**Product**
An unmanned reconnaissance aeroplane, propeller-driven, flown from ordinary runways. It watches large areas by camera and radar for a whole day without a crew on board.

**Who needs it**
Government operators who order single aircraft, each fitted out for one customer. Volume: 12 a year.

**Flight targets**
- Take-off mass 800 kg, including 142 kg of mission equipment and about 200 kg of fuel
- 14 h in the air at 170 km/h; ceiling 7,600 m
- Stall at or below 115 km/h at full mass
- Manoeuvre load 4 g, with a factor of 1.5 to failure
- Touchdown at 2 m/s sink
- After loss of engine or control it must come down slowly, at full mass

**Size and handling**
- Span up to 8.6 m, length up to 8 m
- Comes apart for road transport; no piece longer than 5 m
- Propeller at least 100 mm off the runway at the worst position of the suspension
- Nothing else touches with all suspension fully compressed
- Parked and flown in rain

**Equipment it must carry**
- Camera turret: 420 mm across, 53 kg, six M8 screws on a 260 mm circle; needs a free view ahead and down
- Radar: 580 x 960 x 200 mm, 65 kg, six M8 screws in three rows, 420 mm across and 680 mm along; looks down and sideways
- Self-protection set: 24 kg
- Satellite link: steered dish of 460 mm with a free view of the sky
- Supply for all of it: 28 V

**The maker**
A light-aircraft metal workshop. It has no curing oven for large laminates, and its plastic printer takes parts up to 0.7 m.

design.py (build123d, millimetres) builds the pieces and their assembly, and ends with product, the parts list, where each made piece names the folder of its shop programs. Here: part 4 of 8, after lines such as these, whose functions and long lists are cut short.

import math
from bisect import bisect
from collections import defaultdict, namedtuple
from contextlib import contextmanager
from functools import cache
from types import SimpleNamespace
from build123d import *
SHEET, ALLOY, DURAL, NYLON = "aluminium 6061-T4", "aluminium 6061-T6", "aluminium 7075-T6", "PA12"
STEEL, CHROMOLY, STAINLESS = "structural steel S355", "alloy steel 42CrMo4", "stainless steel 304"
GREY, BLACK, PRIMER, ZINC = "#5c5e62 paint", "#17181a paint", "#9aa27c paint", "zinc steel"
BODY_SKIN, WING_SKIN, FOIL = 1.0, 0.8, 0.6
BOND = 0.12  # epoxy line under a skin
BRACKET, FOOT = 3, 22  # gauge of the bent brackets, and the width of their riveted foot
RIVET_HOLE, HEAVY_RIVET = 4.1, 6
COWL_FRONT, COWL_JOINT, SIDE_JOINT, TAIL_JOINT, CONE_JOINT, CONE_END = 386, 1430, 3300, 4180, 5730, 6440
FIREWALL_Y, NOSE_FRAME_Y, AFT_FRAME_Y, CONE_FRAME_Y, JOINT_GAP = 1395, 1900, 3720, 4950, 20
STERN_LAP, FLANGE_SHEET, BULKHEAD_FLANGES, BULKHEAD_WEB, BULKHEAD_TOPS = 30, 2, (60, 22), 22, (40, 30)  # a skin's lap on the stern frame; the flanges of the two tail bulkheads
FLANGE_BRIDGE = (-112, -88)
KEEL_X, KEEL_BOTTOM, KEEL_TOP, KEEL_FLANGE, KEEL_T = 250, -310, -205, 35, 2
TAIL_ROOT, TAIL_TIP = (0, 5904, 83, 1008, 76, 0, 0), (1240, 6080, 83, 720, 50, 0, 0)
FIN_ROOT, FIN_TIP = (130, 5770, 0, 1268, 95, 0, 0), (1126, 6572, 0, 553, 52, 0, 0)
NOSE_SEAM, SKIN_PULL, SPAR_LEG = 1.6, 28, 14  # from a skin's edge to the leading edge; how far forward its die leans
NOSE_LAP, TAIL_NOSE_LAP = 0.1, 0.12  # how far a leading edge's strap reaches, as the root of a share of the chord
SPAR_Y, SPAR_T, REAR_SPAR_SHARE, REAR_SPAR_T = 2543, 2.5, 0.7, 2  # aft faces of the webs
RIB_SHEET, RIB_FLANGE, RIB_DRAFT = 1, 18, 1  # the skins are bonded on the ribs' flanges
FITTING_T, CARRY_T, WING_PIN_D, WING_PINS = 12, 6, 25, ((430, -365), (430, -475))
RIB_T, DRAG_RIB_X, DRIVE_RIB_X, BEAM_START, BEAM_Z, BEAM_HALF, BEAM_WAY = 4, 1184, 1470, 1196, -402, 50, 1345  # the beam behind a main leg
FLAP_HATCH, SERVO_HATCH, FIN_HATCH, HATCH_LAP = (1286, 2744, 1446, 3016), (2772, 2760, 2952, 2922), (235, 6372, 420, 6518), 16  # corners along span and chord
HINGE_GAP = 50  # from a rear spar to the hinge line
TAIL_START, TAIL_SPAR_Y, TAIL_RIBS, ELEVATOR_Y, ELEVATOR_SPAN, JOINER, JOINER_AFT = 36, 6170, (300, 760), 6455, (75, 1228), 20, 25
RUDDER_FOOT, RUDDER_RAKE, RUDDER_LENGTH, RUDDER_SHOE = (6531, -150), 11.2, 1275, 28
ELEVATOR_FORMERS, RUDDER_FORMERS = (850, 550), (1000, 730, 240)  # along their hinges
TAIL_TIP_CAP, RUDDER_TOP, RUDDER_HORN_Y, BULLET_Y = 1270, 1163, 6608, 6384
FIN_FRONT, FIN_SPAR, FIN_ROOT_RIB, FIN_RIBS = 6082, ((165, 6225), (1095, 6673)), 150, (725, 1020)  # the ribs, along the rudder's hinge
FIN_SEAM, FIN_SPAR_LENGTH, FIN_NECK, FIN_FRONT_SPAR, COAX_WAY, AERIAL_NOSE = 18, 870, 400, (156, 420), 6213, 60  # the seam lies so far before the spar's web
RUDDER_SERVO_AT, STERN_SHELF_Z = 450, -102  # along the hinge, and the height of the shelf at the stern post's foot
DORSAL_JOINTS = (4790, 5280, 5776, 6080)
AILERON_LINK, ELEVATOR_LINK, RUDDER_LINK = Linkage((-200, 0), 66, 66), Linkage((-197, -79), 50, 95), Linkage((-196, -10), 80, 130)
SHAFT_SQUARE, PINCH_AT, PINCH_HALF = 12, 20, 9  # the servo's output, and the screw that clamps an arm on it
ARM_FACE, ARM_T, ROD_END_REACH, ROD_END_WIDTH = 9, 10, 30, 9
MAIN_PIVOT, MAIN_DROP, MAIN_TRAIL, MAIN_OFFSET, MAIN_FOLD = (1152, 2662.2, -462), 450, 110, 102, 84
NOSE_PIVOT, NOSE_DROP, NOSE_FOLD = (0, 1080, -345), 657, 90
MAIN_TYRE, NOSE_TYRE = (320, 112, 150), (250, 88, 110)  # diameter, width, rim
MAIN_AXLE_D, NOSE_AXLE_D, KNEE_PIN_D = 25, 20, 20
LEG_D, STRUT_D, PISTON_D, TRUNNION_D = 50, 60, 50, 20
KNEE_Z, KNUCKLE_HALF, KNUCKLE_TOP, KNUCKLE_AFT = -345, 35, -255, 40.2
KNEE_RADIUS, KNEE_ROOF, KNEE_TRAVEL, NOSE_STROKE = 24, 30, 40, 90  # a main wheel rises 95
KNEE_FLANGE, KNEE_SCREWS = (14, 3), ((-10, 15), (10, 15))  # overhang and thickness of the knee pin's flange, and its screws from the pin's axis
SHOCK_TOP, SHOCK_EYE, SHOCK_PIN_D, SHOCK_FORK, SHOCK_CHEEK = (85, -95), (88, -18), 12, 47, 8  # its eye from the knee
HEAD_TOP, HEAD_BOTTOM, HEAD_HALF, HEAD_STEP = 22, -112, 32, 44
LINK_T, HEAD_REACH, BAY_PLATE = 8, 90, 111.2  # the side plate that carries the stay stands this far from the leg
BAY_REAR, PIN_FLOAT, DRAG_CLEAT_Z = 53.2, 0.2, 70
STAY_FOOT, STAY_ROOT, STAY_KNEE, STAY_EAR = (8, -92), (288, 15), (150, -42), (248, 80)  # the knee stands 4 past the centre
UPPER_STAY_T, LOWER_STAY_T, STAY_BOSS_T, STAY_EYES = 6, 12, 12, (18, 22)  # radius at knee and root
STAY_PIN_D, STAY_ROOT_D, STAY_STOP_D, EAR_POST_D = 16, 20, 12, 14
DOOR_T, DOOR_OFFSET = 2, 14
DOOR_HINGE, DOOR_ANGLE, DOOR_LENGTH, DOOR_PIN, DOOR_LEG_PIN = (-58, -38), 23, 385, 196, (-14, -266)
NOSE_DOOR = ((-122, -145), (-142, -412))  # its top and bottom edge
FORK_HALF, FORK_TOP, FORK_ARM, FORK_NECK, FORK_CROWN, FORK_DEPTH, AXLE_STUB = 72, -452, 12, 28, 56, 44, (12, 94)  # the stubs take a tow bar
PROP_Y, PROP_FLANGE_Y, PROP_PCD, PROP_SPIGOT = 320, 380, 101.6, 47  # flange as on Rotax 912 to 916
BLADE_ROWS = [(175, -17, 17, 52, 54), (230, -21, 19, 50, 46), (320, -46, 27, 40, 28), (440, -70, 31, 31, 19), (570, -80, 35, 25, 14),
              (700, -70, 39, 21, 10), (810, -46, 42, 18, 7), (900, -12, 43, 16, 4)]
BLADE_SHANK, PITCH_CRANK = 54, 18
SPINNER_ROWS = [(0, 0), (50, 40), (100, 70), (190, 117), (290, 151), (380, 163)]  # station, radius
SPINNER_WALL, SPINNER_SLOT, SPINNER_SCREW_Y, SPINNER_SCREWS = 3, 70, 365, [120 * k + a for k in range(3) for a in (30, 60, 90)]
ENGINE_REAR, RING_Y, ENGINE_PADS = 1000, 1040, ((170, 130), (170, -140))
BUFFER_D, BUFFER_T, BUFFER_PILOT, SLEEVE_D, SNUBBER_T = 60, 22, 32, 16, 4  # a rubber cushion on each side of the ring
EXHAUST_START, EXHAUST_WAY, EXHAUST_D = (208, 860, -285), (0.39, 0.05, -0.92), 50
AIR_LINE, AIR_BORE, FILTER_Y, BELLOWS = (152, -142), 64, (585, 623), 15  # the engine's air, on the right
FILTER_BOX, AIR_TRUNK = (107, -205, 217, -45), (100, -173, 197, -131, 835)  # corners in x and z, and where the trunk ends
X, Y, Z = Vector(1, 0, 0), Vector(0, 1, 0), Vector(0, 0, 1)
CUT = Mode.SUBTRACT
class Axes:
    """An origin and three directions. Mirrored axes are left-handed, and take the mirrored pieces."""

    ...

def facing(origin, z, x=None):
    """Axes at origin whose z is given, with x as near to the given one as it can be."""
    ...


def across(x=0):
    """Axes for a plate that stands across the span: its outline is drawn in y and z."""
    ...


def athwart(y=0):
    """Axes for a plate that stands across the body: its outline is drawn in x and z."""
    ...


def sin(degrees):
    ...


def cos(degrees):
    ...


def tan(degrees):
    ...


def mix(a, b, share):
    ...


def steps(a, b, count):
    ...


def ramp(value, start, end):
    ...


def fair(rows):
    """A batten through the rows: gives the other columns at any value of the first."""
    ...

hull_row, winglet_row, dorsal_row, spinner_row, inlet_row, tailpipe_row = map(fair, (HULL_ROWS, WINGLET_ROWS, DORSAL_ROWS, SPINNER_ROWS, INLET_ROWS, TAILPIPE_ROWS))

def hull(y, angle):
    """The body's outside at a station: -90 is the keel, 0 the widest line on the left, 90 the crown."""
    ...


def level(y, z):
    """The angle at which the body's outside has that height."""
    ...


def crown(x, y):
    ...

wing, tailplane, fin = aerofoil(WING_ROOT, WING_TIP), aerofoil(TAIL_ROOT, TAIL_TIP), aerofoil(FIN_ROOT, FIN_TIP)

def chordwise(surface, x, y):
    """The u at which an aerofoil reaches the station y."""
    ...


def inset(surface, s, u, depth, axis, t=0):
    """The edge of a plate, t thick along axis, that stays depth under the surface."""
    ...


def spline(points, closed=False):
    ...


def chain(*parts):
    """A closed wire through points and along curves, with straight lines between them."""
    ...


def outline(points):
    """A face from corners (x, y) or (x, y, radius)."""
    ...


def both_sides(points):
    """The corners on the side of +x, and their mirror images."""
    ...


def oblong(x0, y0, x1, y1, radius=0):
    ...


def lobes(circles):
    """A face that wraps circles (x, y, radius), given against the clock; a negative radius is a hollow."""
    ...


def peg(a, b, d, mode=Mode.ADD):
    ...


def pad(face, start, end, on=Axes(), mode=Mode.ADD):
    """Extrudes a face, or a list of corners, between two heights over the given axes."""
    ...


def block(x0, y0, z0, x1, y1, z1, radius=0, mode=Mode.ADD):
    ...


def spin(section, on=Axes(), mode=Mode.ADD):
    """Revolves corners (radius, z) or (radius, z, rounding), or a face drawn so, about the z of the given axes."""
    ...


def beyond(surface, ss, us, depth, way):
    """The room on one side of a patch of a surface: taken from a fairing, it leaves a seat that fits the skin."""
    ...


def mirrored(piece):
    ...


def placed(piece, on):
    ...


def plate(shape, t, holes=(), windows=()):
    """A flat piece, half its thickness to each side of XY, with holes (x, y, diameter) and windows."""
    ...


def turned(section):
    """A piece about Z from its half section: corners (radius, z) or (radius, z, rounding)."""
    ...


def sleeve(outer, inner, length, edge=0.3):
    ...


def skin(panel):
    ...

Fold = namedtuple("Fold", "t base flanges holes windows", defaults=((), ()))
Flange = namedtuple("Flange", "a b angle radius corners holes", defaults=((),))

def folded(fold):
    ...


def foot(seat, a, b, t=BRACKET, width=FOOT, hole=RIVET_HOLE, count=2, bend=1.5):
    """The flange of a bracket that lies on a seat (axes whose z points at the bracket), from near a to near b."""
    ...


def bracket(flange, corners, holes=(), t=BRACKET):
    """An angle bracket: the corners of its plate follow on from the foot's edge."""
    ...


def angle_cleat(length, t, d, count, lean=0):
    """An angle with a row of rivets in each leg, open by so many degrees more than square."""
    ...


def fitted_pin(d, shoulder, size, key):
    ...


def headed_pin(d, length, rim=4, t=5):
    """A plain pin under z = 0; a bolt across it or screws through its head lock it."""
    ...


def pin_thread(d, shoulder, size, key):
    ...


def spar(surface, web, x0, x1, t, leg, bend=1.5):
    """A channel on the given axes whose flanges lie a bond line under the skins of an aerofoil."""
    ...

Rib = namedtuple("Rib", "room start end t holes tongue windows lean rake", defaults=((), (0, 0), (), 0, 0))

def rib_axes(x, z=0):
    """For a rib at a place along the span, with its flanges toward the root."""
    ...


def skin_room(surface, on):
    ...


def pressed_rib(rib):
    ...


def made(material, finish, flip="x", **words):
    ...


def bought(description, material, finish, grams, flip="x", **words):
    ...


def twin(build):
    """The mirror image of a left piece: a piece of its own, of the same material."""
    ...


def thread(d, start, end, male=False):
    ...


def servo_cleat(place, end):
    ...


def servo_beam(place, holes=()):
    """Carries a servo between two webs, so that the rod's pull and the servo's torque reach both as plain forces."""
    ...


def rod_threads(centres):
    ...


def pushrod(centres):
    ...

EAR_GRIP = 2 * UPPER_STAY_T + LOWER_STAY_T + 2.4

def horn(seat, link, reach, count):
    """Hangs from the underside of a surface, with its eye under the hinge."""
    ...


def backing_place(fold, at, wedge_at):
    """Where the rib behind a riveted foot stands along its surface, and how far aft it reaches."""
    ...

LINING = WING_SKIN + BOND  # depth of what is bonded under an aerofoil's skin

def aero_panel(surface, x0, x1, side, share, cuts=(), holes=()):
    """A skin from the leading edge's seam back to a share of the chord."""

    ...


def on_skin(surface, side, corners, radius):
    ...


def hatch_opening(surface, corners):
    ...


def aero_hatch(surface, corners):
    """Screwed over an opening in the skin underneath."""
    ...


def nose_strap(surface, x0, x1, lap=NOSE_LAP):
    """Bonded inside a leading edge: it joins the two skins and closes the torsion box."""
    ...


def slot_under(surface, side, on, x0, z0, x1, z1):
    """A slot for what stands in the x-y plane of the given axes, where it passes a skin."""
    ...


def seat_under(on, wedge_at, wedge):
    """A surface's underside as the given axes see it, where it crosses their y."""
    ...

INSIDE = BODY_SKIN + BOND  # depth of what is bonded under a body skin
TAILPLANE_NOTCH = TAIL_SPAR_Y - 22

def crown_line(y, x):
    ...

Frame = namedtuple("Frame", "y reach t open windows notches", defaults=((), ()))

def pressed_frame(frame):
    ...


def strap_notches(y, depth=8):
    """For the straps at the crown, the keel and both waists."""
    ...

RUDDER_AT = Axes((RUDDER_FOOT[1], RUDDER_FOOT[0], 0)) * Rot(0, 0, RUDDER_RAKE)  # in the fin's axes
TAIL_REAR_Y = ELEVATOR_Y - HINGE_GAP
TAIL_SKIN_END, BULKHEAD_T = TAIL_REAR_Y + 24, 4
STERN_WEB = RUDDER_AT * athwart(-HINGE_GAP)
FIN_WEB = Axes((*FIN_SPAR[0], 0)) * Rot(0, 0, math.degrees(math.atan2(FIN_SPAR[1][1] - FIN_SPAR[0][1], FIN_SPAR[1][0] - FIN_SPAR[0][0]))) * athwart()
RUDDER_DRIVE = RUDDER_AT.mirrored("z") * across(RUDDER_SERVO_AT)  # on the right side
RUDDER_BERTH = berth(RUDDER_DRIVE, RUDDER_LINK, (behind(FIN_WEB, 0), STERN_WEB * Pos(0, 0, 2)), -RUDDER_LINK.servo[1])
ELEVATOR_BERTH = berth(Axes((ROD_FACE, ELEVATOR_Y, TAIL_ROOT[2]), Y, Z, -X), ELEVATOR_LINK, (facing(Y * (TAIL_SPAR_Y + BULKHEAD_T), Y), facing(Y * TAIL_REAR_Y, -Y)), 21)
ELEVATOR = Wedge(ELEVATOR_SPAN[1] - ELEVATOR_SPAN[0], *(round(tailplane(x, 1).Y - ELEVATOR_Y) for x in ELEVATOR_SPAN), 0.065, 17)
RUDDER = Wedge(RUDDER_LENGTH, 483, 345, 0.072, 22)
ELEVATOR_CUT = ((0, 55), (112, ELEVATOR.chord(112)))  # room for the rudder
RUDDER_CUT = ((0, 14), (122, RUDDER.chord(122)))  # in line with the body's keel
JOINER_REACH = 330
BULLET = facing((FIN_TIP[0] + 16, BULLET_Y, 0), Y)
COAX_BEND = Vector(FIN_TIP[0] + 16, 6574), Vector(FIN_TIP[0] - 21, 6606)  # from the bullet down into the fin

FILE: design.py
def tailplane_nose_rib(index):
    x = TAIL_RIBS[index]
    return Rib(skin_room(tailplane, rib_axes(x, TAIL_ROOT[2])), round(tailplane(x, TAIL_NOSE_LAP).Y) + 8, TAIL_SPAR_Y - 19, RIB_SHEET, [(TAIL_SPAR_Y - 60, 30)], (16.92, 3))


@made(SHEET, PRIMER, "y")
def make_inner_tailplane_nose_rib():
    return pressed_rib(tailplane_nose_rib(0))


@made(SHEET, PRIMER, "y")
def make_outer_tailplane_nose_rib():
    return pressed_rib(tailplane_nose_rib(1))


def fin_root_cut():
    """Above the tailplane, and behind the dorsal fairing."""
    root = [(-200, CONE_END + 2), (48, CONE_END + 2), (48, 6500), (118, 6500), (118, 6430), (124, 6300), (124, TAILPLANE_NOTCH + 3), (134, TAILPLANE_NOTCH + 3), (143, FIN_FRONT)]
    points, _ = on_skin(fin, -1, [*root, *((h, FIN_FRONT) for h in (250, 350, 430, 480, 505, 516))], 0)
    return [*points, fin(519, 0) - Y * 40, fin(-250, 0) - Y * 40], 0


def fin_seam(ahead):
    """A line on the skin, so far ahead of the raked spar's web."""
    return on_skin(fin, -1, [tuple(FIN_WEB.point((x, 0, ahead)))[:2] for x in steps(-100, 1100, 9)], 0)[0]


def fin_nose_skin():
    seam = fin_seam(FIN_SEAM + 0.5)
    return aero_panel(fin, 112, FIN_TIP[0], -1, 0.38, [fin_root_cut(), ([*seam, seam[-1] + Y * 500, seam[0] + Y * 500], 0)])


def fin_skin(hand):
    """From the seam on the raked spar to the rudder, and down the stern post."""
    aft, seam = [tuple(RUDDER_AT.point((x, -32)))[:2] for x in steps(-40, 1340, 5)], fin_seam(FIN_SEAM - 0.5)
    cuts = [fin_root_cut(), ([*seam, seam[-1] - Y * 700, seam[0] - Y * 700], 0), on_skin(fin, -1, [*aft, (1200, 7100), (-200, 6900)], 0)]
    cuts.append(slot_under(fin, -1, RUDDER_DRIVE * Pos(RUDDER_LINK.servo[0], 0), -70, -4, 70, ARM_T + 4) if hand == "right" else hatch_opening(fin, FIN_HATCH))
    return aero_panel(fin, RUDDER_FOOT[1] - 6, FIN_TIP[0], -1, 0.68, cuts)


def fin_strap():
    return nose_strap(fin, 530, FIN_TIP[0] - 16, TAIL_NOSE_LAP)


@made(SHEET, GREY)
def make_fin_nose_skin_left():
    return skin(fin_nose_skin())


@twin
def make_fin_nose_skin_right():
    return mirrored(make_fin_nose_skin_left())


@made(SHEET, GREY)
def make_fin_strap():
    return skin(fin_strap())


@made(SHEET, GREY)
def make_fin_hatch():
    return skin(aero_hatch(fin, FIN_HATCH))


@made(SHEET, GREY)
def make_fin_skin_left():
    return skin(fin_skin("left"))


@made(SHEET, GREY)
def make_fin_skin_right():
    return mirrored(skin(fin_skin("right")))


def bulkhead(y, arm, neck, holes, notches=()):
    """Fills the cone below the tailplane; its arms splice the two halves of a spar, and its neck carries the fin."""
    y, z = y + BULKHEAD_T / 2, TAIL_ROOT[2]
    top = level(y, 40)
    edge = spline([Vector(p.X, p.Z) for p in (inset(hull, y, a, INSIDE, Y, BULKHEAD_T) for a in steps(-180 - top, top, 41))])
    cross = both_sides([(34, 40), (34, z - 23), (arm, z - 20), (arm, z + 20), (34, z + 23), *neck])
    return plate(Face(chain(edge, *cross)), BULKHEAD_T, windows=[*holes, *notches])


@made(DURAL, PRIMER, "z")
def make_front_bulkhead():
    return bulkhead(TAIL_SPAR_Y, 260, [(34, 200), (24, FIN_NECK)], [oblong(-55, -150, 55, 3, 40)], strap_notches(TAIL_SPAR_Y)[1:])


@made(DURAL, PRIMER, "z")
def make_rear_bulkhead():
    return bulkhead(TAIL_REAR_Y, 64, [(30, FIN_ROOT_RIB - 0.1)], [oblong(-33, -85, 33, 2, 8)])


def bulkhead_flange(index):
    """A pressed ring, riveted back to back with a bulkhead: the skins are bonded on its flange."""
    y = (TAIL_SPAR_Y, TAIL_REAR_Y)[index]
    half, top, bottom, mid, _ = hull_row(y)
    window = [Vector(p.X * (1 - BULKHEAD_WEB / half), mid + (p.Z - mid) * (1 - BULKHEAD_WEB / (top - mid if p.Z > mid else mid - bottom))) for p in (hull(y, a) for a in range(-90, 270, 10))]
    windows, notches = [Face(Wire(spline(window, True)))], strap_notches(y)[1:]
    if index:  # the rear one is open above: a bridge under the pushrod's window holds its legs together
        windows, notches = ([windows[0].split(Plane((0, z, 0), z_dir=way))] for z, way in zip(FLANGE_BRIDGE, (-Y, Y)))
    return Frame(y, -BULKHEAD_FLANGES[index], FLANGE_SHEET, False, windows, notches)


def notched_flange(index):
    """Cut away for the tailplane; ahead of that the front one runs over the crown."""
    with BuildPart() as ring:
        add(pressed_frame(bulkhead_flange(index)))
        block(-200, TAILPLANE_NOTCH, BULKHEAD_TOPS[index], 200, CONE_END, 300, mode=CUT)
    return ring.part


@made(SHEET, PRIMER)
def make_front_bulkhead_flange():
    return notched_flange(0)


@made(SHEET, PRIMER)
def make_rear_bulkhead_flange():
    return notched_flange(1)


def tail_web(y):
    return athwart(y) * Pos(0, TAIL_ROOT[2])


@made(SHEET, PRIMER, "y")
def make_tailplane_spar():
    return folded(spar(tailplane, tail_web(TAIL_SPAR_Y), 1, TAIL_TIP[0] - 12, 2, SPAR_LEG - 2))


@made(SHEET, PRIMER, "y")
def make_tailplane_rear_spar():
    return folded(spar(tailplane, tail_web(TAIL_REAR_Y), 1, TAIL_TIP[0] - 3, 2, SPAR_LEG - 2))


def tailplane_rib(index):
    return Rib(skin_room(tailplane, rib_axes(TAIL_RIBS[index], TAIL_ROOT[2])), TAIL_SPAR_Y + 0.08, TAIL_REAR_Y - 20, RIB_SHEET, [(6230, 36), (6320, 32)], (17.92, 3))


@made(SHEET, PRIMER, "y")
def make_inner_tailplane_rib():
    return pressed_rib(tailplane_rib(0))


@made(SHEET, PRIMER, "y")
def make_outer_tailplane_rib():
    return pressed_rib(tailplane_rib(1))


def nose_section(surface, x, y1, depth, t=0):
    """The front of an aerofoil's section, depth under its surface, drawn in y and z."""
    u = chordwise(surface, x, y1)
    return Face(chain(spline([Vector(p.Y, p.Z) for p in (inset(surface, x, v, depth, X, t) for v in steps(-u, u, 24))])))


@made(NYLON, GREY, "z")
def make_tailplane_tip():
    x = TAIL_TIP[0]
    with BuildPart() as cap:
        add(Solid.make_loft([across(at).plane * nose_section(tailplane, x, TAIL_SKIN_END, depth).outer_wire() for at, depth in ((x + 0.4, 0), (x + 15, 0.2), (TAIL_TIP_CAP - 5, 1), (TAIL_TIP_CAP, 2.6))], True))
        pad(nose_section(tailplane, x, TAIL_REAR_Y - 20, LINING), -10, 1, across(x))
        pad(lobes([(6135, TAIL_ROOT[2], 14), (TAIL_REAR_Y - 45, TAIL_ROOT[2], 19)]), -11, 25, across(x), CUT)
    return placed(cap.part, Axes(Z * -TAIL_ROOT[2]))


@made(SHEET, PRIMER, "y")
def make_stern_post():
    return folded(spar(fin, STERN_WEB, -5, RUDDER_LENGTH + 5, 2, SPAR_LEG - 2))


@made(SHEET, PRIMER, "y")
def make_fin_spar():
    return folded(spar(fin, FIN_WEB, 0, FIN_SPAR_LENGTH, 2, 2 * SPAR_LEG - 2))


@made(SHEET, PRIMER, "y")
def make_fin_front_spar():
    """Gathers the skins' load, and is riveted to the front bulkhead's neck."""
    return folded(spar(fin, athwart(TAIL_SPAR_Y), *FIN_FRONT_SPAR, 2, 2 * SPAR_LEG - 8))


def fin_cleat(lean=0):
    return angle_cleat(44, BRACKET, HEAVY_RIVET, 2, lean)


@made(STEEL, BLACK, "y")
def make_fin_cleat():
    return folded(fin_cleat())


@made(STEEL, BLACK, "y")
def make_post_cleat():
    return folded(fin_cleat(RUDDER_RAKE))


def web_station(web, height):
    """Where the aft face of a raked spar crosses a height on the fin."""
    return web.origin.Y + (height - web.origin.X) * web.x.Y / web.x.X


def fin_root_rib():
    end = web_station(STERN_WEB, FIN_ROOT_RIB) - 2.08
    return Rib(skin_room(fin, rib_axes(FIN_ROOT_RIB + RIB_T)), TAIL_SPAR_Y + BULKHEAD_T + 0.1, end - 24, RIB_T, [(COAX_WAY, 12), (6290, 56), (6465, 44)], (24, 1))


def fin_rib(index):
    """It stands square to the stern post."""
    on = RUDDER_AT * rib_axes(FIN_RIBS[index])
    start = (FIN_WEB.origin - on.origin).dot(FIN_WEB.z) / on.x.dot(FIN_WEB.z) + 0.08
    return Rib(skin_room(fin, on), start, -HINGE_GAP - 20, RIB_SHEET, [(start + 42, 30)], (17.92, 3), rake=on.x.get_angle(-FIN_WEB.z))


@made(SHEET, PRIMER, "y")
def make_fin_root_rib():
    return pressed_rib(fin_root_rib())


@made(SHEET, PRIMER, "y")
def make_lower_fin_rib():
    return pressed_rib(fin_rib(0))


@made(SHEET, PRIMER, "y")
def make_upper_fin_rib():
    return pressed_rib(fin_rib(1))


@made(ALLOY, PRIMER, "z")
def make_stern_shelf():
    """Ties the foot of the stern post to the rear bulkhead."""
    return plate(oblong(-24, TAIL_REAR_Y + BULKHEAD_T + 0.1, 24, web_station(STERN_WEB, STERN_SHELF_Z - RIB_T / 2) - 2.15, 2), RIB_T)


@made(NYLON, GREY, "z")
def make_fin_cap():
    """Plugs the fin's tip, and carries the bullet for the satellite navigation aerial."""
    top = FIN_TIP[0]
    with BuildPart() as cap:
        pad(nose_section(fin, top, 6712, LINING), -14, 1, across(top))
        pad(nose_section(fin, top, 6745, 0), 0.8, 3, across(top))
        spin([(0, AERIAL_NOSE + 0.1), (19, AERIAL_NOSE + 0.1), (19, 150), (12, RUDDER_HORN_Y - BULLET_Y - 8, 6), (0, RUDDER_HORN_Y - BULLET_Y - 8)], BULLET)
        pad(oblong(-14, 6560, 40, 6600), -30, 30, Axes((top - 39.2, 0, 0)), CUT)
        pad(nose_section(fin, top, 6620, 3 * LINING), -14, 1, across(top))
        block(top + 0.8, 6520, -14, top + 20, RUDDER_HORN_Y - 6, 14)
        peg(BULLET.origin, BULLET.point(Z * (AERIAL_NOSE + 10)), 20.3, CUT)
        peg(BULLET.origin, COAX_BEND[0] + Y * 4, 10, CUT)
        peg(COAX_BEND[0] + (2, -2, 0), COAX_BEND[1], 11, CUT)
    return cap.part


@bought("active satellite navigation aerial, L1 and L2, 3.3 V", "ASA", GREY, 90)
def make_navigation_aerial():
    return turned([(0, 0), (19, 0, 17), (19, AERIAL_NOSE), (10, AERIAL_NOSE), (10, AERIAL_NOSE + 9), (0, AERIAL_NOSE + 9)])


def dorsal_body(y0, y1, wall=0):
    def section(y):
        half, ridge = dorsal_row(y)
        base = crown(half, y).Z - 4
        arch = spline([Vector((half - wall) * cos(a), y, base + (ridge - 1.5 * wall - base) * sin(a)) for a in steps(0, 180, 15)])
        return chain(arch, arch @ 1 - Z * (6 + wall), arch @ 0 - Z * (6 + wall))

    return Solid.make_loft([section(y) for y in steps(y0, y1, 7)])


def dorsal_fairing(index):
    y0, y1 = DORSAL_JOINTS[index] + 0.05, DORSAL_JOINTS[index + 1] - 0.05
    with BuildPart() as fairing:
        add(dorsal_body(y0, y1))
        add(dorsal_body(y0 + (3 if index else 120), y1 - 3, 3), mode=CUT)
        add(beyond(crown_line, steps(y0 - 20, y1 + 20, 9), steps(-60, 60, 11), -BOND, Z * -80), mode=CUT)
    return fairing.part


@made(NYLON, GREY)
def make_front_dorsal_fairing():
    return dorsal_fairing(0)


@made(NYLON, GREY)
def make_middle_dorsal_fairing():
    return dorsal_fairing(1)


@made(NYLON, GREY)
def make_rear_dorsal_fairing():
    return dorsal_fairing(2)


@made(SHEET, GREY, "z")
def make_elevator():
    return placed(folded(ELEVATOR.sheet([*ELEVATOR_CUT, (ELEVATOR.length, ELEVATOR.tip)])), ELEVATOR.web)


def joiner_window():
    half = JOINER / 2 + 0.08
    return oblong(JOINER_AFT - half, -half, JOINER_AFT + half, half, 1)


@made(ALLOY, GREY, "z")
def make_elevator_root_rib():
    return ELEVATOR.rib(6, 6, windows=[joiner_window()], end=ELEVATOR_CUT[0][1] - 2)


@made(ALLOY, PRIMER, "z")
def make_elevator_inner_rib():
    return ELEVATOR.rib(JOINER_REACH - ELEVATOR_SPAN[0] - 10, 4, [(90, 0, 26), (160, 0, 20)], [joiner_window()])


def elevator_former():
    return ELEVATOR.former(ELEVATOR_FORMERS[0])


@made(SHEET, PRIMER, "y")
def make_elevator_former():
    return pressed_rib(elevator_former())


@made(ALLOY, GREY, "z")
def make_elevator_tip_rib():
    return ELEVATOR.rib(ELEVATOR.length, 6)


def closure_line(cut):
    """A slanted end's rib lies just inside it, and stops where the surface gets too thin."""
    a, b = (Vector(p) + X * 1.4 for p in cut)
    return [tuple(mix(a, b, share))[:2] for share in (0.004, 0.93)]


@made(ALLOY, GREY, "y")
def make_elevator_closure():
    return ELEVATOR.closure(*closure_line(ELEVATOR_CUT), 2)


def wedge_cap(wedge, corners, hollow):
    """A tip on a control surface: corners are drawn in its plan, and hollow is how deep it is hollowed along the hinge."""
    x = wedge.length
    with BuildPart() as cap:
        pad([(14, -wedge.half(x, 14), 8), (wedge.tip, -1), (wedge.tip, 1), (14, wedge.half(x, 14), 8)], x + 0.1, x + 200, across())
        pad(corners, -50, 50, mode=Mode.INTERSECT)
        pad([(22, 4 - wedge.half(x, 22)), (wedge.tip - 70, -1), (wedge.tip - 70, 1), (22, wedge.half(x, 22) - 4)], x, x + hollow, across(), CUT)
    return cap.part


@made(NYLON, GREY, "z")
def make_elevator_tip():
    reach = TAIL_TIP_CAP - ELEVATOR_SPAN[0]
    return wedge_cap(ELEVATOR, oblong(0, 0, reach, 500), reach - ELEVATOR.length - 3)

@made(ALLOY, PRIMER)
def make_elevator_joiner():
    with BuildPart() as tube:
        pad(oblong(-JOINER / 2, -JOINER / 2, JOINER / 2, JOINER / 2, 1), -JOINER_REACH, JOINER_REACH, across())
        pad(oblong(2 - JOINER / 2, 2 - JOINER / 2, JOINER / 2 - 2, JOINER / 2 - 2), -JOINER_REACH, JOINER_REACH, across(), CUT)
    return tube.part


@made(DURAL, PRIMER, "z")
def make_elevator_horn():
    return plate(lobes([(JOINER_AFT, 0, 20), (0, -ELEVATOR_LINK.horn, 9)]), ARM_T, windows=[joiner_window()])


def shoe_line(height):
    """So far over the rudder's lower edge."""
    (x0, y0), (x1, _) = RUDDER_CUT
    return [(x0 + height, y0), (x1 + height, RUDDER.chord(x1 + height))]


@made(SHEET, GREY, "z")
def make_rudder():
    return placed(folded(RUDDER.sheet([RUDDER_CUT[0], *shoe_line(RUDDER_SHOE), (RUDDER.length, RUDDER.tip)])), RUDDER.web)


@made(ALLOY, GREY, "z")
def make_rudder_foot_rib():
    return RUDDER.rib(6, 6, end=RUDDER_CUT[0][1] - 1)


@made(ALLOY, GREY, "z")
def make_rudder_top_rib():
    return RUDDER.rib(RUDDER.length, 6)


def rudder_former():
    return RUDDER.former(RUDDER_FORMERS[0])


@made(SHEET, PRIMER, "y")
def make_rudder_former():
    return pressed_rib(rudder_former())


@made(NYLON, GREY, "z")
def make_rudder_shoe():
    """Closes the rudder's foot; its spigot is bonded between the skins."""
    def layer(depth, front, short, low, high):
        ends = [across(x).plane * outline([(y, s * (RUDDER.half(x, y) - depth)) for y, s in ((front, -1), (RUDDER.chord(x) - short, -1), (RUDDER.chord(x) - short, 1), (front, 1))]).outer_wire() for x in (-5, 200)]
        with BuildPart() as band:
            add(Solid.make_loft(ends, True))
            pad([*shoe_line(low), *shoe_line(high)[::-1]], -60, 60, mode=Mode.INTERSECT)
        return band.part

    nose = RUDDER_CUT[0][1]
    with BuildPart() as shoe:
        add(layer(0, nose + 0.2, 6, 0, RUDDER_SHOE - 0.1))
        add(layer(FOIL + 0.1, nose + 2, 30, 5, RUDDER_SHOE + 12))
        add(layer(3, nose + 5, 60, 2.5, RUDDER_SHOE + 13), mode=CUT)
    return shoe.part


@made(NYLON, GREY, "z")
def make_rudder_cap():
    """With the horn that reaches forward over the fin."""
    def plan(corners):
        return [(*tuple(RUDDER_AT.local((h, y)))[:2], r) for h, y, r in corners]

    low = FIN_TIP[0] + 9
    with BuildPart() as cap:
        add(wedge_cap(RUDDER, plan([(900, 6700, 0), (RUDDER_TOP, 6700, 0), (RUDDER_TOP, 7300, 0), (900, 7300, 0)]), 50))
        pad([(RUDDER_HORN_Y, -9, 8), (6730, -20), (6830, -22), (6830, 22), (6730, 20), (RUDDER_HORN_Y, 9, 8)], low, RUDDER_TOP, RUDDER_AT.inverse() * across())
    return cap.part


def rudder_horn():
    return horn(seat_under(RUDDER_AT * across(RUDDER_SERVO_AT), RUDDER_AT, RUDDER), RUDDER_LINK, 125, 4)


@made(STEEL, GREY)
def make_rudder_horn():
    return mirrored(folded(rudder_horn()))


RUDDER_BACKING = backing_place(rudder_horn(), RUDDER_DRIVE, RUDDER_AT)


@made(SHEET, PRIMER, "y")
def make_rudder_horn_rib():
    return folded(RUDDER.backing(*RUDDER_BACKING))


@made(DURAL, PRIMER, "z")
def make_elevator_servo_beam():
    return servo_beam(ELEVATOR_BERTH)


@made(DURAL, PRIMER, "z")
def make_rudder_servo_beam():
    return servo_beam(RUDDER_BERTH, [(-54, 0, 16)])


@made(STEEL, BLACK, "y")
def make_fin_servo_cleat():
    return folded(servo_cleat(RUDDER_BERTH, 0))


# ---------------------------------------------------------------- the landing gear

MAIN_AT, NOSE_AT = Axes(MAIN_PIVOT, Y, -X, Z), Axes(NOSE_PIVOT)
SIDEWAYS = Axes((0, 0, 0), X, Z, -Y)  # a leg's pieces are drawn in x and z
LOWER_STAY_X = -HEAD_REACH - 1 - LOWER_STAY_T / 2
UPPER_STAY_XS = [LOWER_STAY_X + side * (EAR_GRIP - UPPER_STAY_T) / 2 for side in (-1, 1)]
MAIN_STACK, NOSE_STACK = LINK_T + SPAR_T + FITTING_T, LINK_T + STAY_BOSS_T + BRACKET  # what a stay's root pin stands in
STAY_PIN = (STAY_ROOT_D, round(NOSE_STACK + EAR_GRIP + 2.1, 1), 16, 8)
DOOR_AT = Axes((0, *DOOR_HINGE), (0, -sin(DOOR_ANGLE), -cos(DOOR_ANGLE)), X, (0, cos(DOOR_ANGLE), -sin(DOOR_ANGLE))).mirrored("y")
DOOR_ROD = DOOR_AT.point((DOOR_PIN, 0, 0)), Vector(0, *DOOR_LEG_PIN)
DOOR_ROD_LENGTH = (DOOR_ROD[0] - DOOR_ROD[1]).length
PLATE_BOLTS = ((-68, 20), (20, 92), (100, 85), (335, -10))
TUBE_TOP, TUBE_BOTTOM, LINK_HALF, LINK_BOSS = -36, -303, 22, 36
LINK_AT = facing(Z * KNEE_Z, (MAIN_DROP + KNEE_Z, 0, MAIN_TRAIL))  # x runs from the knee to the axle
SHOCK_ENDS = Vector(SHOCK_TOP), Vector(SHOCK_EYE) + Y * KNEE_Z
SHOCK_LENGTH = (SHOCK_ENDS[1] - SHOCK_ENDS[0]).length
SHOCK_STROKE = SHOCK_LENGTH - (Vector(SHOCK_EYE).rotate(Axis.Z, KNEE_TRAVEL) + Y * KNEE_Z - SHOCK_ENDS[0]).length
HUB_HALF, NOSE_HEAD_HALF, STRUT_TOP, STRUT_LUGS = 40, 37, -20, (-185, -295)
STEERING_POSTS, STEERING_Z = ((40, 29), (40, -29), (-33, 0)), HEAD_TOP + 13
NOSE_DOOR_AT = facing((0, *NOSE_DOOR[0]), Vector(0, NOSE_DOOR[0][1] - NOSE_DOOR[1][1], NOSE_DOOR[1][0] - NOSE_DOOR[0][0]), -Z)


def stay_swing(fold):
    """How far the upper stay turns to fold its leg by an angle."""
    root, knee, foot_down = (Vector(p) for p in (STAY_ROOT, STAY_KNEE, STAY_FOOT))
    upper, lower, line = knee - root, knee - foot_down, foot_down.rotate(Axis.Z, fold) - root
    return round(upper.get_angle(line) + math.degrees(math.acos((upper.length ** 2 + line.length ** 2 - lower.length ** 2) / (2 * upper.length * line.length))), 1)


def stay_stop():
    """The pin that the upper stay's lower edge rests on: a load on the leg presses the knee onto it, and none reaches the actuator."""
    arm, (knee, root) = Vector(STAY_KNEE) - Vector(STAY_ROOT), STAY_EYES
    edge = arm.normalized().rotate(Axis.Z, -math.degrees(math.asin((root - knee) / arm.length)))
    return tuple(Vector(STAY_ROOT) + edge * 50 + Z.cross(edge) * (root + STAY_STOP_D / 2))[:2]


@made(DURAL, BLACK, "z")
def make_lower_stay():
    return plate(lobes([(*STAY_FOOT, STAY_EYES[0]), (*STAY_KNEE, STAY_EYES[0])]), LOWER_STAY_T)


@made(DURAL, BLACK, "z")
def make_upper_stay():
    """Two of these take the lower stay between them. Their ear is pushed by the actuator: the stay breaks upward at the knee, and draws the leg in."""
    return plate(lobes([(*STAY_KNEE, STAY_EYES[0]), (*STAY_ROOT, STAY_EYES[1]), (*STAY_EAR, 14), (236, 34, -18)]), UPPER_STAY_T)


@made(CHROMOLY, ZINC, threads=pin_thread(*STAY_PIN))
def make_stay_pin():
    return fitted_pin(*STAY_PIN)


@made(DURAL, PRIMER, "z")
def make_main_bay_plate():
    shape = [(-72, -52, 13), (-44, -52, 13), (-25, -28, 10), (195, -28, 20), (232, -50, 14), (300, -50, 20), (352, -24, 14), (352, 40, 14), (120, 106, 30), (-94, 106, 18), (-94, -10, 20)]
    return plate(shape, LINK_T, [(190, 22, 56)])


@made(DURAL, PRIMER, "z")
def make_bearing_bracket():
    """Bolted flat to the gear beam, and cleated to the drag rib."""
    return plate([(-116, 10, 10), (-78, -28, 10), (-72, -52, 12), (-44, -52, 12), (-25, -28, 10), (28, -28, 26), (28, 24, 26), (4, 108, 14), (-116, 108, 12)], LINK_T)


TRUNNION_PINS = {"main": round(BAY_PLATE + BAY_REAR + 2 * LINK_T - 0.5), "nose": 38}  # their lengths
FOOT_PIN_SEAT, FOOT_PIN_LENGTH = HEAD_REACH + LOWER_STAY_T + 2 + PIN_FLOAT, 49


@made(CHROMOLY, ZINC)
def make_main_trunnion_pin():
    """Runs through both bearings and the leg's head."""
    return headed_pin(TRUNNION_D, TRUNNION_PINS["main"])


@made(CHROMOLY, ZINC)
def make_nose_trunnion_pin():
    """Its head lies outside a wall of the well, which so can't leave the leg."""
    return headed_pin(TRUNNION_D, TRUNNION_PINS["nose"])


@made(CHROMOLY, ZINC)
def make_stay_foot_pin():
    return headed_pin(STAY_PIN_D, FOOT_PIN_LENGTH)


@made(CHROMOLY, ZINC)
def make_knee_pin():
    """Its flange, screwed to the knuckle, keeps it from turning and from coming out."""
    return headed_pin(KNEE_PIN_D, 2 * KNUCKLE_HALF, *KNEE_FLANGE)


def leg_head(half, rear, back, bore_d, bore_top):
    """Holds a leg between two bearings; the stay's foot turns on a pin in its front. back: the corners from its bottom up to the rear bearing."""
    front = 1.2 - BAY_PLATE
    shape = [(front, HEAD_TOP), (front, -HEAD_TOP), (-HEAD_REACH, -40, 11), (-HEAD_REACH, HEAD_BOTTOM, 4), *back, (rear, HEAD_TOP)]
    with BuildPart() as head:
        pad(shape, -half, half, SIDEWAYS)
        pad(oblong(-72, -70, -bore_d / 2 - 10, -30, 10.5), -half, half, SIDEWAYS, CUT)
        peg(Z * HEAD_BOTTOM, Z * bore_top, bore_d + 0.1, CUT)
        spin([(0, 0), (STAY_PIN_D / 2, 0), (STAY_PIN_D / 2, 36), (0, 36 + 0.3 * STAY_PIN_D)], facing((-HEAD_REACH, *STAY_FOOT), X), CUT)
    return head.part


@made(DURAL, BLACK)
def make_main_head_left():
    """With a lug behind for the shock strut."""
    rear, (x, z) = BAY_REAR - 1.2, SHOCK_TOP
    with BuildPart() as head:
        add(leg_head(HEAD_HALF, rear, [(x + 17, HEAD_BOTTOM, 16), (x + 17, z + 13, 14), (rear, -58, 11)], LEG_D, TUBE_TOP))
        for side in (-1, 1):
            pad(oblong(HEAD_STEP, -200, 200, 100), side * LINK_HALF, side * HEAD_HALF, SIDEWAYS, CUT)
        peg(X * -BAY_PLATE, X * BAY_REAR, TRUNNION_D, CUT)
    return head.part


@twin
def make_main_head_right():
    return mirrored(make_main_head_left())


@made(CHROMOLY, BLACK)
def make_leg_tube():
    return turned(oblong(LEG_D / 2 - 3, TUBE_BOTTOM, LEG_D / 2, TUBE_TOP))


@made(DURAL, BLACK, "y")
def make_knuckle():
    half, bottom = KNUCKLE_HALF, KNEE_Z - KNEE_RADIUS
    shape = [(-half, KNUCKLE_TOP), (-half, -325, 20), (-20, bottom, 20), (20, bottom, 20), (KNUCKLE_AFT, -315, 20), (KNUCKLE_AFT, KNUCKLE_TOP)]
    with BuildPart() as knuckle:
        pad(shape, -half, half, SIDEWAYS)
        peg(Z * TUBE_BOTTOM, Z * KNUCKLE_TOP, LEG_D + 0.1, CUT)
        block(-60, -LINK_HALF - 1.2, -400, 60, LINK_HALF + 1.2, KNEE_Z + KNEE_ROOF, mode=CUT)
    return knuckle.part


@made(DURAL, BLACK)
def make_trailing_link_left():
    """x runs from the knee to the axle; the hollow before the shock strut's eye clears the knuckle at full stroke."""
    reach, ear = math.hypot(MAIN_TRAIL, MAIN_DROP + KNEE_Z), LINK_AT.local(SIDEWAYS.point(SHOCK_ENDS[1]))
    with BuildPart() as link:
        pad(lobes([(0, 0, KNEE_RADIUS), (reach, 0, 26), (ear.X, ear.Z, 17), (42, 38, -12)]), -LINK_BOSS, LINK_HALF, SIDEWAYS)
        block(-50, LINK_HALF, -99, 104, 50, 99, mode=CUT)
        block(126, -50, -99, 200, -5, 99, mode=CUT)
        peg((reach, -20, 0), (reach, 50, 0), MAIN_AXLE_D, CUT)
        peg((76, -30, 6), (76, 50, 6), 24, CUT)
    return link.part


@twin
def make_trailing_link_right():
    return mirrored(make_trailing_link_left())


SHOCK = "oleo-pneumatic shock strut with fork ends, 268 between the pins, stroke 61, 30 kN"
GLAND = 150  # from the upper pin


def shock_fork(x, way):
    """About the pin at x, open away from the strut's middle."""
    half = SHOCK_FORK / 2 + SHOCK_CHEEK
    pad(lobes([(x, 0, 14), (x + way * 16, 0, 14)]), -half, half)
    pad(oblong(x + way * 22, -14, x + way * 30, 14), -half, half)
    pad(oblong(x - 22, -20, x + 22, 20), -SHOCK_FORK / 2, SHOCK_FORK / 2, mode=CUT)


@bought(SHOCK, "aluminium", BLACK, 520, "y")
def make_shock_cylinder():
    with BuildPart() as cylinder:
        shock_fork(0, 1)
        peg(X * 26, X * (GLAND + 15), 38)
        peg(X * (GLAND - 10 - SHOCK_STROKE), X * GLAND, 30.06, CUT)
        peg(X * GLAND, X * (GLAND + 20), 22.06, CUT)
    return cylinder.part


@bought(SHOCK, CHROMOLY, "chrome", 480, "y")
def make_shock_rod():
    with BuildPart() as rod:
        shock_fork(SHOCK_LENGTH, -1)
        peg(X * GLAND, X * (SHOCK_LENGTH - 26), 22)
        peg(X * (GLAND - 10), X * GLAND, 30)
    return rod.part


AXLE_COLLAR, AXLE_END = LINK_BOSS + 4, MAIN_OFFSET + HUB_HALF + 0.3


@made(CHROMOLY, ZINC, threads=[thread(16, (0, 0, -5), (0, 0, -31), True), thread(16, (0, 0, AXLE_END), (0, 0, AXLE_END + 26), True)])
def make_main_axle():
    r, hub = MAIN_AXLE_D / 2 - 0.015, MAIN_OFFSET - HUB_HALF - 0.1
    return turned([(0, -31), (6.6, -31), (8, -29.6), (8, -4.5), (r - 0.7, -4.5), (r, -3.8), (r, AXLE_COLLAR), (16, AXLE_COLLAR), (16, hub), (r, hub), (r, AXLE_END - 0.7), (r - 0.7, AXLE_END),
                   (8, AXLE_END), (8, AXLE_END + 24.6), (6.6, AXLE_END + 26), (0, AXLE_END + 26)])


def tyre(d, width, rim):
    r, w, bead = d / 2, width / 2, 0.36 * width
    return turned([(rim / 2, -bead), (0.62 * r, -w, 30), (r, -0.86 * w, 0.3 * width), (r, 0.86 * w, 0.3 * width), (0.62 * r, w, 30), (rim / 2, bead)])


def rim_half(width, rim, axle):
    bead = 0.36 * width
    return [(axle / 2 + 0.01, HUB_HALF), (axle / 2 + 14, HUB_HALF), (axle / 2 + 16, 8), (rim / 2 - 8, 8), (rim / 2 - 5, bead), (rim / 2, bead)]


MAIN_WHEEL, NOSE_WHEEL = "6 inch wheel with tyre 320 x 112, two sealed ball bearings 6005 and brake disc", "4 inch wheel with tyre 250 x 88 and two sealed ball bearings 6004, with its spacer sleeves"


@bought(MAIN_WHEEL, "aluminium", "#3c3d40 paint", 1900)
def make_main_wheel():
    half, disc_z = rim_half(*MAIN_TYRE[1:], MAIN_AXLE_D), AXLE_COLLAR + 2 - MAIN_OFFSET
    with BuildPart() as wheel:
        spin([*half, *((r, -z) for r, z in half[::-1])])
        spin([(40, -8), (40, disc_z), (75, disc_z), (75, disc_z + 3), (44, disc_z + 3), (44, -8)])
    return wheel.part


@bought(MAIN_WHEEL, "rubber", "black rubber", 2100)
def make_main_tyre():
    return tyre(*MAIN_TYRE)


@bought(NOSE_WHEEL, "aluminium", "#3c3d40 paint", 800)
def make_nose_wheel():
    (bore_r, _), *rim = rim_half(*NOSE_TYRE[1:], NOSE_AXLE_D)
    end = FORK_HALF - FORK_ARM - 0.15
    half = [(bore_r, end), (bore_r + 2.5, end), (bore_r + 2.5, HUB_HALF), *rim]
    return turned([*half, *((r, -z) for r, z in half[::-1])])


@bought(NOSE_WHEEL, "rubber", "black rubber", 1200)
def make_nose_tyre():
    return tyre(*NOSE_TYRE)


@bought("hydraulic brake calliper on its torque plate", "aluminium", "#8e9094 paint", 420)
def make_calliper():
    """x across the axle, y down from it, z toward the wheel."""
    with BuildPart() as calliper:
        pad(lobes([(0, -34, 10), (0, 62, 20)]), 0, 4)
        peg(Z * 0, Z * 4, 44)
        block(-26, 46, -24, 26, 86, 5.5, 10)
        block(-16, 77, 0, 16, 86, 13)
        peg(-Z, Z * 5, MAIN_AXLE_D + 0.1, CUT)
    return calliper.part


def main_door():
    front, back = (BAY_PLATE + BAY_REAR) / 2 - 1, DOOR_T + 3
    rear = -front
    high = DOOR_OFFSET - back + 9

    def side(a, b, ends):
        return Flange(a, b, 90, 3, [(0, 0), *((h, abs(x - a[0]), r) for x, h, r in ends), (0, abs(b[0] - a[0]))])

    ends = [(-9, high, 8), (DOOR_PIN + 20, high, 20), (DOOR_LENGTH - 40, 6, 2)]
    near, far = side((-9, rear + back), (DOOR_LENGTH - 40, rear + back), ends), side((DOOR_LENGTH - 40, front - back), (-9, front - back), ends[::-1])
    return Fold(DOOR_T, [near.a, near.b, (DOOR_LENGTH, rear + 30, 10), (DOOR_LENGTH, front - 30, 10), far.a, far.b], [near, far])


@made(SHEET, GREY, "y")
def make_main_door():
    return folded(main_door())


@made(STAINLESS, "stainless steel", threads=rod_threads(DOOR_ROD_LENGTH))
def make_door_rod():
    return pushrod(DOOR_ROD_LENGTH)


@made(DURAL, PRIMER, "z")
def make_nose_bay_plate():
    """A wall of the nose wheel's well, from the leg's pivot back to the first frame."""
    end, top = NOSE_FRAME_Y - NOSE_PIVOT[1] - 0.1, KEEL_TOP - NOSE_PIVOT[2] - 0.1
    shape = [(-34, -34, 30), (240, -48, 40), (end, -48), (end, top), (370, top), (335, 106, 20), (-88, 106, 18), (-88, 54, 30)]
    return plate(shape, LINK_T, windows=[oblong(60, -6, 220, 72, 30), oblong(390, -18, 580, top - 28, 40), oblong(610, -18, end - 28, top - 28, 40)])


CLEAT_HALF, CLEAT_REACH, CLEAT_SCREWS = 60, 70, ((20, -46), (20, 46), (58, -20), (58, 20))


def firewall_cleat():
    half = CLEAT_HALF
    return bracket(foot(facing((0, 0, 0), X), (0, half), (0, -half), width=26, hole=6.6, count=3), [(CLEAT_REACH, -half, 20), (CLEAT_REACH, half, 20)])


@made(DURAL, PRIMER, "y")
def make_stay_boss():
    """Thickens a wall of the well where the stay's root pin stands in it."""
    return plate([(0.5, -CLEAT_HALF), (CLEAT_REACH, -CLEAT_HALF, 20), (CLEAT_REACH, CLEAT_HALF, 20), (0.5, CLEAT_HALF)], STAY_BOSS_T)


@made(STEEL, BLACK, "y")
def make_firewall_cleat():
    return folded(firewall_cleat())


@made(DURAL, BLACK)
def make_nose_head():
    with BuildPart() as head:
        add(leg_head(NOSE_HEAD_HALF, BAY_PLATE - 1.2, [(38, HEAD_BOTTOM, 4), (38, -44, 11), (BAY_PLATE - 1.2, -HEAD_TOP)], STRUT_D, STRUT_TOP))
        peg(Z * STRUT_TOP, Z * HEAD_TOP, 22, CUT)
        for way in (-1, 1):
            spin([(0, 0), (TRUNNION_D / 2, 0), (TRUNNION_D / 2, 30), (0, 30 + 0.3 * TRUNNION_D)], facing(X * way * (1.2 - BAY_PLATE), X * way), CUT)
    return head.part


STRUT = "steerable oleo-pneumatic nose strut, cylinder 60, piston 50, stroke 90, with keyed steering spindle"
STRUT_GLAND, SPINDLE_END = -310, -208


@bought(STRUT, "aluminium", BLACK, 1500)
def make_strut_cylinder():
    with BuildPart() as cylinder:
        peg(Z * -330, Z * STRUT_TOP, STRUT_D)
        for z in STRUT_LUGS:
            block(-40, -11, z - 11, 40, 11, z + 11)
        peg(Z * -340, Z * STRUT_GLAND, PISTON_D + 0.1, CUT)
        peg(Z * STRUT_GLAND, Z * (STRUT_GLAND + 10 + NOSE_STROKE), PISTON_D + 4.1, CUT)
        peg(Z * (SPINDLE_END + 7.95), Z * (SPINDLE_END + 18.05), 30, CUT)
        peg(Z * -340, Z * 20, 20.1, CUT)
    return cylinder.part


@bought(STRUT, CHROMOLY, "steel", 450)
def make_strut_spindle():
    top, end, half = STEERING_Z + BRACKET - ARM_FACE - 0.2, SPINDLE_END, SHAFT_SQUARE / 2 + 0.005
    with BuildPart() as spindle:
        spin([(0, end), (10, end), (10, end + 8), (14.5, end + 8), (14.5, end + 18), (10, end + 18), (10, top), (0, top)])
        block(-7, -7, STRUT_GLAND - 15, 7, 7, end)
        block(-half, -half, top - ARM_T - 1, half, half, top + 1, 2, CUT)
    return spindle.part


@bought(STRUT, CHROMOLY, "chrome", 1100)
def make_strut_piston():
    r, gland = PISTON_D / 2, STRUT_GLAND
    with BuildPart() as piston:
        spin([(0, FORK_TOP), (r, FORK_TOP), (r, gland), (r + 2, gland), (r + 2, gland + 10), (0, gland + 10)])
        block(-7.03, -7.03, gland - 20 - NOSE_STROKE, 7.03, 7.03, gland + 10, mode=CUT)
    return piston.part


@made(ALLOY, "aluminium")
def make_steering_post():
    return turned(sleeve(10, 5.5, STEERING_Z - HEAD_TOP))


@made(ALLOY, BLACK, "z")
def make_steering_plate():
    return plate(oblong(-42, -37, 86, 37, 10), BRACKET, [(0, 0, 18)])


@made(DURAL, BLACK, "z")
def make_nose_fork():
    """One round arch under a short neck; x runs down from its seat under the piston, and z along the axle."""
    end, inner, neck, blend = NOSE_DROP + FORK_TOP + 20, FORK_HALF - FORK_ARM, PISTON_D / 2 + 3, 12
    arch = FORK_NECK + FORK_HALF
    half = [(3, 3 - neck, 3), (arch - math.sqrt((FORK_HALF + blend + 0.5) ** 2 - (neck + blend) ** 2), -neck - blend, -blend), (arch, 0, FORK_HALF), (end - 8, 8 - FORK_HALF, 8)]
    with BuildPart() as fork:
        pad(lobes([*half, *((x, -y, r) for x, y, r in half[::-1])]), -FORK_DEPTH / 2, FORK_DEPTH / 2, SIDEWAYS)
        pad(oblong(FORK_CROWN, -inner, end + 50, inner, 42), -FORK_DEPTH, FORK_DEPTH, SIDEWAYS, CUT)
    return fork.part


def nose_axle():
    r, stub, end = NOSE_AXLE_D / 2 - 0.015, AXLE_STUB[0] / 2, AXLE_STUB[1]
    half = [(0, end), (stub - 1, end), (stub, end - 1), (stub, FORK_HALF + 2), (r - 1, FORK_HALF + 2), (r, FORK_HALF + 1)]
    return turned([*half, *((radius, -z) for radius, z in half[::-1])])


@made(CHROMOLY, ZINC)
def make_nose_axle():
    return nose_axle()


@made(SHEET, GREY, "y")
def make_nose_door():
    length = math.dist(*NOSE_DOOR)
    half = [(0, 113, 6), (50, 112, 60), (112, 66, 20), (length, 66, 5)]
    return plate([*((x, -y, r) for x, y, r in half), *half[::-1]], DOOR_T)


DOOR_LUGS = [NOSE_DOOR_AT.local((0, 0, z)) for z in STRUT_LUGS]
CARRIER_AT = NOSE_DOOR_AT * Pos((DOOR_LUGS[0].X + DOOR_LUGS[1].X) / 2, 0, DOOR_T / 2)


def door_carrier():
    """Drilled for either side of the strut."""
    half, end = 40 - 1.5 * BRACKET, (DOOR_LUGS[1].X - DOOR_LUGS[0].X) / 2 + 22
    reach = DOOR_LUGS[1].Z - DOOR_T / 2 - 2.5 * BRACKET + 12
    cheek = Flange((-end, -half), (end, -half), 90, 1.5 * BRACKET, [(0, 0), (reach, 8, 10), (reach, 2 * end - 8, 10), (0, 2 * end)])
    return bracket(cheek, [(end, -10, 5), (-end, -10, 5)])


@made(SHEET, BLACK)
def make_door_carrier():
    return folded(door_carrier())


# ---------------------------------------------------------------- propeller and engine

SHAFT_AT = Axes((0, 0, 0), X, -Z, Y)  # z runs aft along the thrust line
PROPELLER = "three-blade constant-speed propeller 1800, with pitch motor 28 V 3 A and self-locking screw, 120 kW"
ENGINE = "aero motor: turbocharged flat-four petrol engine 117 kW, reduction 2.54:1, with starter and two generators 28 V"
BACKPLATE_T, BACKPLATE_RIM, PITCH_LEAD = 6, 356, 84
HUB_REAR = PROP_FLANGE_Y - BACKPLATE_T
PROP_BOLTS = [(PROP_PCD / 2 * cos(a), PROP_PCD / 2 * sin(a)) for a in range(0, 360, 60)]
BLADES = [Axes((0, PROP_Y, 0)) * Rot(0, a, 0) for a in (0, 120, 240)]
EXHAUST_AT = facing(EXHAUST_START, EXHAUST_WAY, Y)
CHARGE_OUT, CHARGE_IN = (Vector(183, 888, -236), Vector(225, 972, -312)), (Vector(240, 870, 77), Vector(290, 950, 60))  # the stubs of compressor and throttle
MOUNT_PLATE, MOUNT_FOOT_T, EXHAUST_PAD = 8, 10, oblong(-46, -36, 46, 36, 14)


@bought(PROPELLER, "aluminium", "#2a2b2e paint", 4300)
def make_propeller_hub():
    with BuildPart() as hub:
        spin([(0, PROP_Y - 48), (65, PROP_Y - 48, 10), (65, HUB_REAR), (0, HUB_REAR)], SHAFT_AT)
        for at in BLADES:
            spin([(0, 0), (42, 0), (42, 112, 5), (0, 112)], at)
        for at in BLADES:
            spin([(0, 30), (BLADE_SHANK / 2 + 0.03, 30), (BLADE_SHANK / 2 + 0.03, 74.9), (33, 74.9), (33, 85.1), (BLADE_SHANK / 2 + 0.03, 85.1), (BLADE_SHANK / 2 + 0.03, 120), (0, 120)], at, CUT)
        peg(Y * (PROP_Y - 24), Y * (PROP_Y + 24), 108, CUT)
        peg(Y * (PROP_Y - 50), Y * (PROP_Y + 42), 20.06, CUT)
        peg(Y * (HUB_REAR - 8), Y * HUB_REAR, PROP_SPIGOT + 0.03, CUT)
    return hub.part


def blade_section(radius, lead, trail, pitch, thick):
    middle_x, chord, drop = (lead + trail) / 2, (trail - lead) / cos(pitch), 0.5 * ramp(radius, 175, 380)
    centre, along, up = Vector(middle_x, middle_x * tan(pitch), radius), Vector(cos(pitch), sin(pitch)), Vector(sin(pitch), -cos(pitch))
    return Wire(spline([centre + along * (chord / 2 * cos(a)) + up * (thick / 2 * sin(a) * (1 - drop * cos(a))) for a in range(0, 360, 20)], True))


@bought(PROPELLER, "carbon fibre", BLACK, 1900)
def make_blade():
    row, r = fair(BLADE_ROWS), BLADE_SHANK / 2
    with BuildPart() as blade:
        add(Solid.make_loft([blade_section(z, *row(z)) for z in steps(BLADE_ROWS[0][0], BLADE_ROWS[-1][0], 14)]))
        spin([(0, 45), (r, 45), (r, 75), (32, 75), (32, 85), (r, 85), (r, 140), (r + 3, 143), (r + 3, 178, 2), (0, 178)])
        peg((PITCH_CRANK, 0, 30), (PITCH_CRANK, 0, 46), 10)
    return blade.part


@bought(PROPELLER, CHROMOLY, "steel", 600)
def make_pitch_yoke():
    y = PROP_Y
    with BuildPart() as yoke:
        spin([(0, y - 70), (10, y - 70), (10, y - 12), (42, y - 12), (42, y - 5.04), (24, y - 5.04), (24, y + 5.04), (42, y + 5.04), (42, y + 12), (10, y + 12), (10, y + 36), (0, y + 36)], SHAFT_AT)
    return yoke.part


@bought(PROPELLER, "aluminium", "aluminium", 700)
def make_pitch_motor():
    y = PROP_Y - 48
    with BuildPart() as motor:
        spin([(0, y - 115), (22, y - 115, 5), (22, y - 55), (30, y - 55), (30, y - 6), (42, y - 6), (42, y), (10.03, y), (10.03, y - 28), (0, y - 28)], SHAFT_AT)
    return motor.part


def spinner_surface(y, angle):
    radius = spinner_row(y)[0]
    return Vector(radius * sin(angle), y, -radius * cos(angle))


def spinner_line(depth, y0, y1, count):
    """Radius and station, depth under the spinner's outside."""
    return [Vector(p.X, p.Y) for p in (inset(spinner_surface, y, 90, depth, Y) for y in steps(y0, y1, count))]


@made(NYLON, BLACK)
def make_spinner():
    """z runs aft from its tip."""
    tip, end = 2, SPINNER_ROWS[-1][0]
    outer, inner = spinner_line(0, tip, end, 14), spinner_line(SPINNER_WALL, 12, end, 14)
    with BuildPart() as cone:
        spin(Face(chain((0, tip), spline(outer), spline(inner[::-1]), (0, inner[0].Y))))
        for at in BLADES:
            pad(lobes([(0, 0, SPINNER_SLOT / 2), (0, 100, SPINNER_SLOT / 2)]), 100, 200, SHAFT_AT.inverse() * at, CUT)
    return cone.part


def backplate_radii():
    """The spigot's hole, the recess, and the rim at its front and rear."""
    front, rear = spinner_line(SPINNER_WALL + 0.04, BACKPLATE_RIM, PROP_FLANGE_Y, 2)
    return PROP_SPIGOT / 2 + 0.02, round(front.X) - 8, front.X, rear.X


@made(DURAL, BLACK)
def make_backplate():
    hole, recess, front, rear = backplate_radii()
    return turned([(hole, HUB_REAR), (hole, PROP_FLANGE_Y), (rear, PROP_FLANGE_Y), (front, BACKPLATE_RIM), (recess, BACKPLATE_RIM), (recess, HUB_REAR, 0.4)])


@bought("slip ring, three tracks 28 V 5 A", "brass", "brass", 350)
def make_slip_ring():
    return turned(oblong(68, 0, 104, 5))


@bought("brush block, three brushes 28 V 5 A", "PA6", "black plastic", 70)
def make_brush_block():
    with BuildPart() as brushes:
        block(-22, 50, 0, 22, 85, 4)
        block(-8, 10, 6, 8, 62, 42, 2)
        block(-8, 50, 0, 8, 62, 8)
        block(-4, 0, 22, 4, 12, 40)
    return brushes.part


ENGINE_FLANGE = 22  # of the engine's own suspension frame, whose four sleeves set the cushions' preload


def engine_pads():
    """On the ring's front face, with z aft."""
    return [facing((s * x, RING_Y, z), Y) for x, z in ENGINE_PADS for s in (-1, 1)]

@bought(ENGINE, "aluminium", "#8b8d90 paint", 83000)
def make_engine():
    with BuildPart() as engine:
        block(-105, 560, -170, 105, ENGINE_REAR - 20, 30, 20)
        pad(lobes([(0, 0, 78), (0, -72, 62)]), -562, -480, athwart())
        spin([(0, 436), (45, 436), (45, 481), (0, 481)], SHAFT_AT)
        block(-30, 438, 30, 30, 482, 52)
        (pad_x, top), (_, bottom), ear = *ENGINE_PADS, BUFFER_D / 2 + 2
        pad(both_sides([(pad_x + ear, bottom - ear, 30), (pad_x + ear, top + ear, 30), (pad_x - ear, top + ear, 30), (110, 70, 20)]), -ENGINE_REAR, ENGINE_FLANGE - ENGINE_REAR, athwart())
        for at in engine_pads():
            peg(at.point(Z * (ENGINE_REAR - RING_Y - 1)), at.point(Z * -BUFFER_T), BUFFER_D)
            peg(at.point(Z * -BUFFER_T), at.point(Z * (MOUNT_PLATE + BUFFER_T)), SLEEVE_D)
        inner, low, outer, high, end = AIR_TRUNK
        pad(oblong(-outer, low, -inner, high, 10), -end, -FILTER_Y[1], athwart())
        for s in (-1, 1):
            for y in (700 + 12 * s, 845 + 12 * s):
                fins = [p for x in range(100, 205, 15) for p in ((46, x), (60, x + 3), (60, x + 7), (46, x + 10))]
                spin([(0, 100), *fins, (46, 216), (0, 216)], facing((0, y, -70), X * s))
                pad(oblong(y - 58, -126, y + 58, -14, 18), 215 * s, 285 * s, across())
                peg((245 * s, y, -20), (245 * s, y, 68), 34)
                peg((250 * s, y, -120), (250 * s, y, -185), 32)
            peg((250 * s, 660, -180), (250 * s, 905, -180), 40)
        pad(oblong(-270, 670, 270, 890, 40), 60, 95)
        block(-60, 690, 25, 60, 870, 62)
        peg((-255, 930, -222), (200, 930, -222), 100)
        peg((-250, 890, -180), (-230, 930, -215), 36)
        block(-60, 900, -180, 60, 960, -160)
        spin([(0, -85), (42, -85), (58, -69), (58, -38), (42, -22), (29, -22), (29, -8), (0, -8)], EXHAUST_AT)
        pad(EXHAUST_PAD, -14, 0, EXHAUST_AT)
        for stub in (CHARGE_OUT, CHARGE_IN):
            peg(*stub, 36)
        peg(EXHAUST_AT.point(Z * -30), EXHAUST_AT.point(Z), EXHAUST_D, CUT)
        peg(Y * 420, Y * 520, 50.06, CUT)
        peg(Y * 489.9, Y * 505.1, 70, CUT)
    return engine.part


@bought(ENGINE, CHROMOLY, "steel", 3000)
def make_engine_shaft():
    y = PROP_FLANGE_Y
    with BuildPart() as shaft:
        spin([(0, y - 12), (PROP_SPIGOT / 2, y - 12), (PROP_SPIGOT / 2, y), (63, y), (63, y + 12), (25, y + 12, 6), (25, 490), (34, 490), (34, 505), (25, 505), (25, 518), (0, 518)], SHAFT_AT)
    return shaft.part
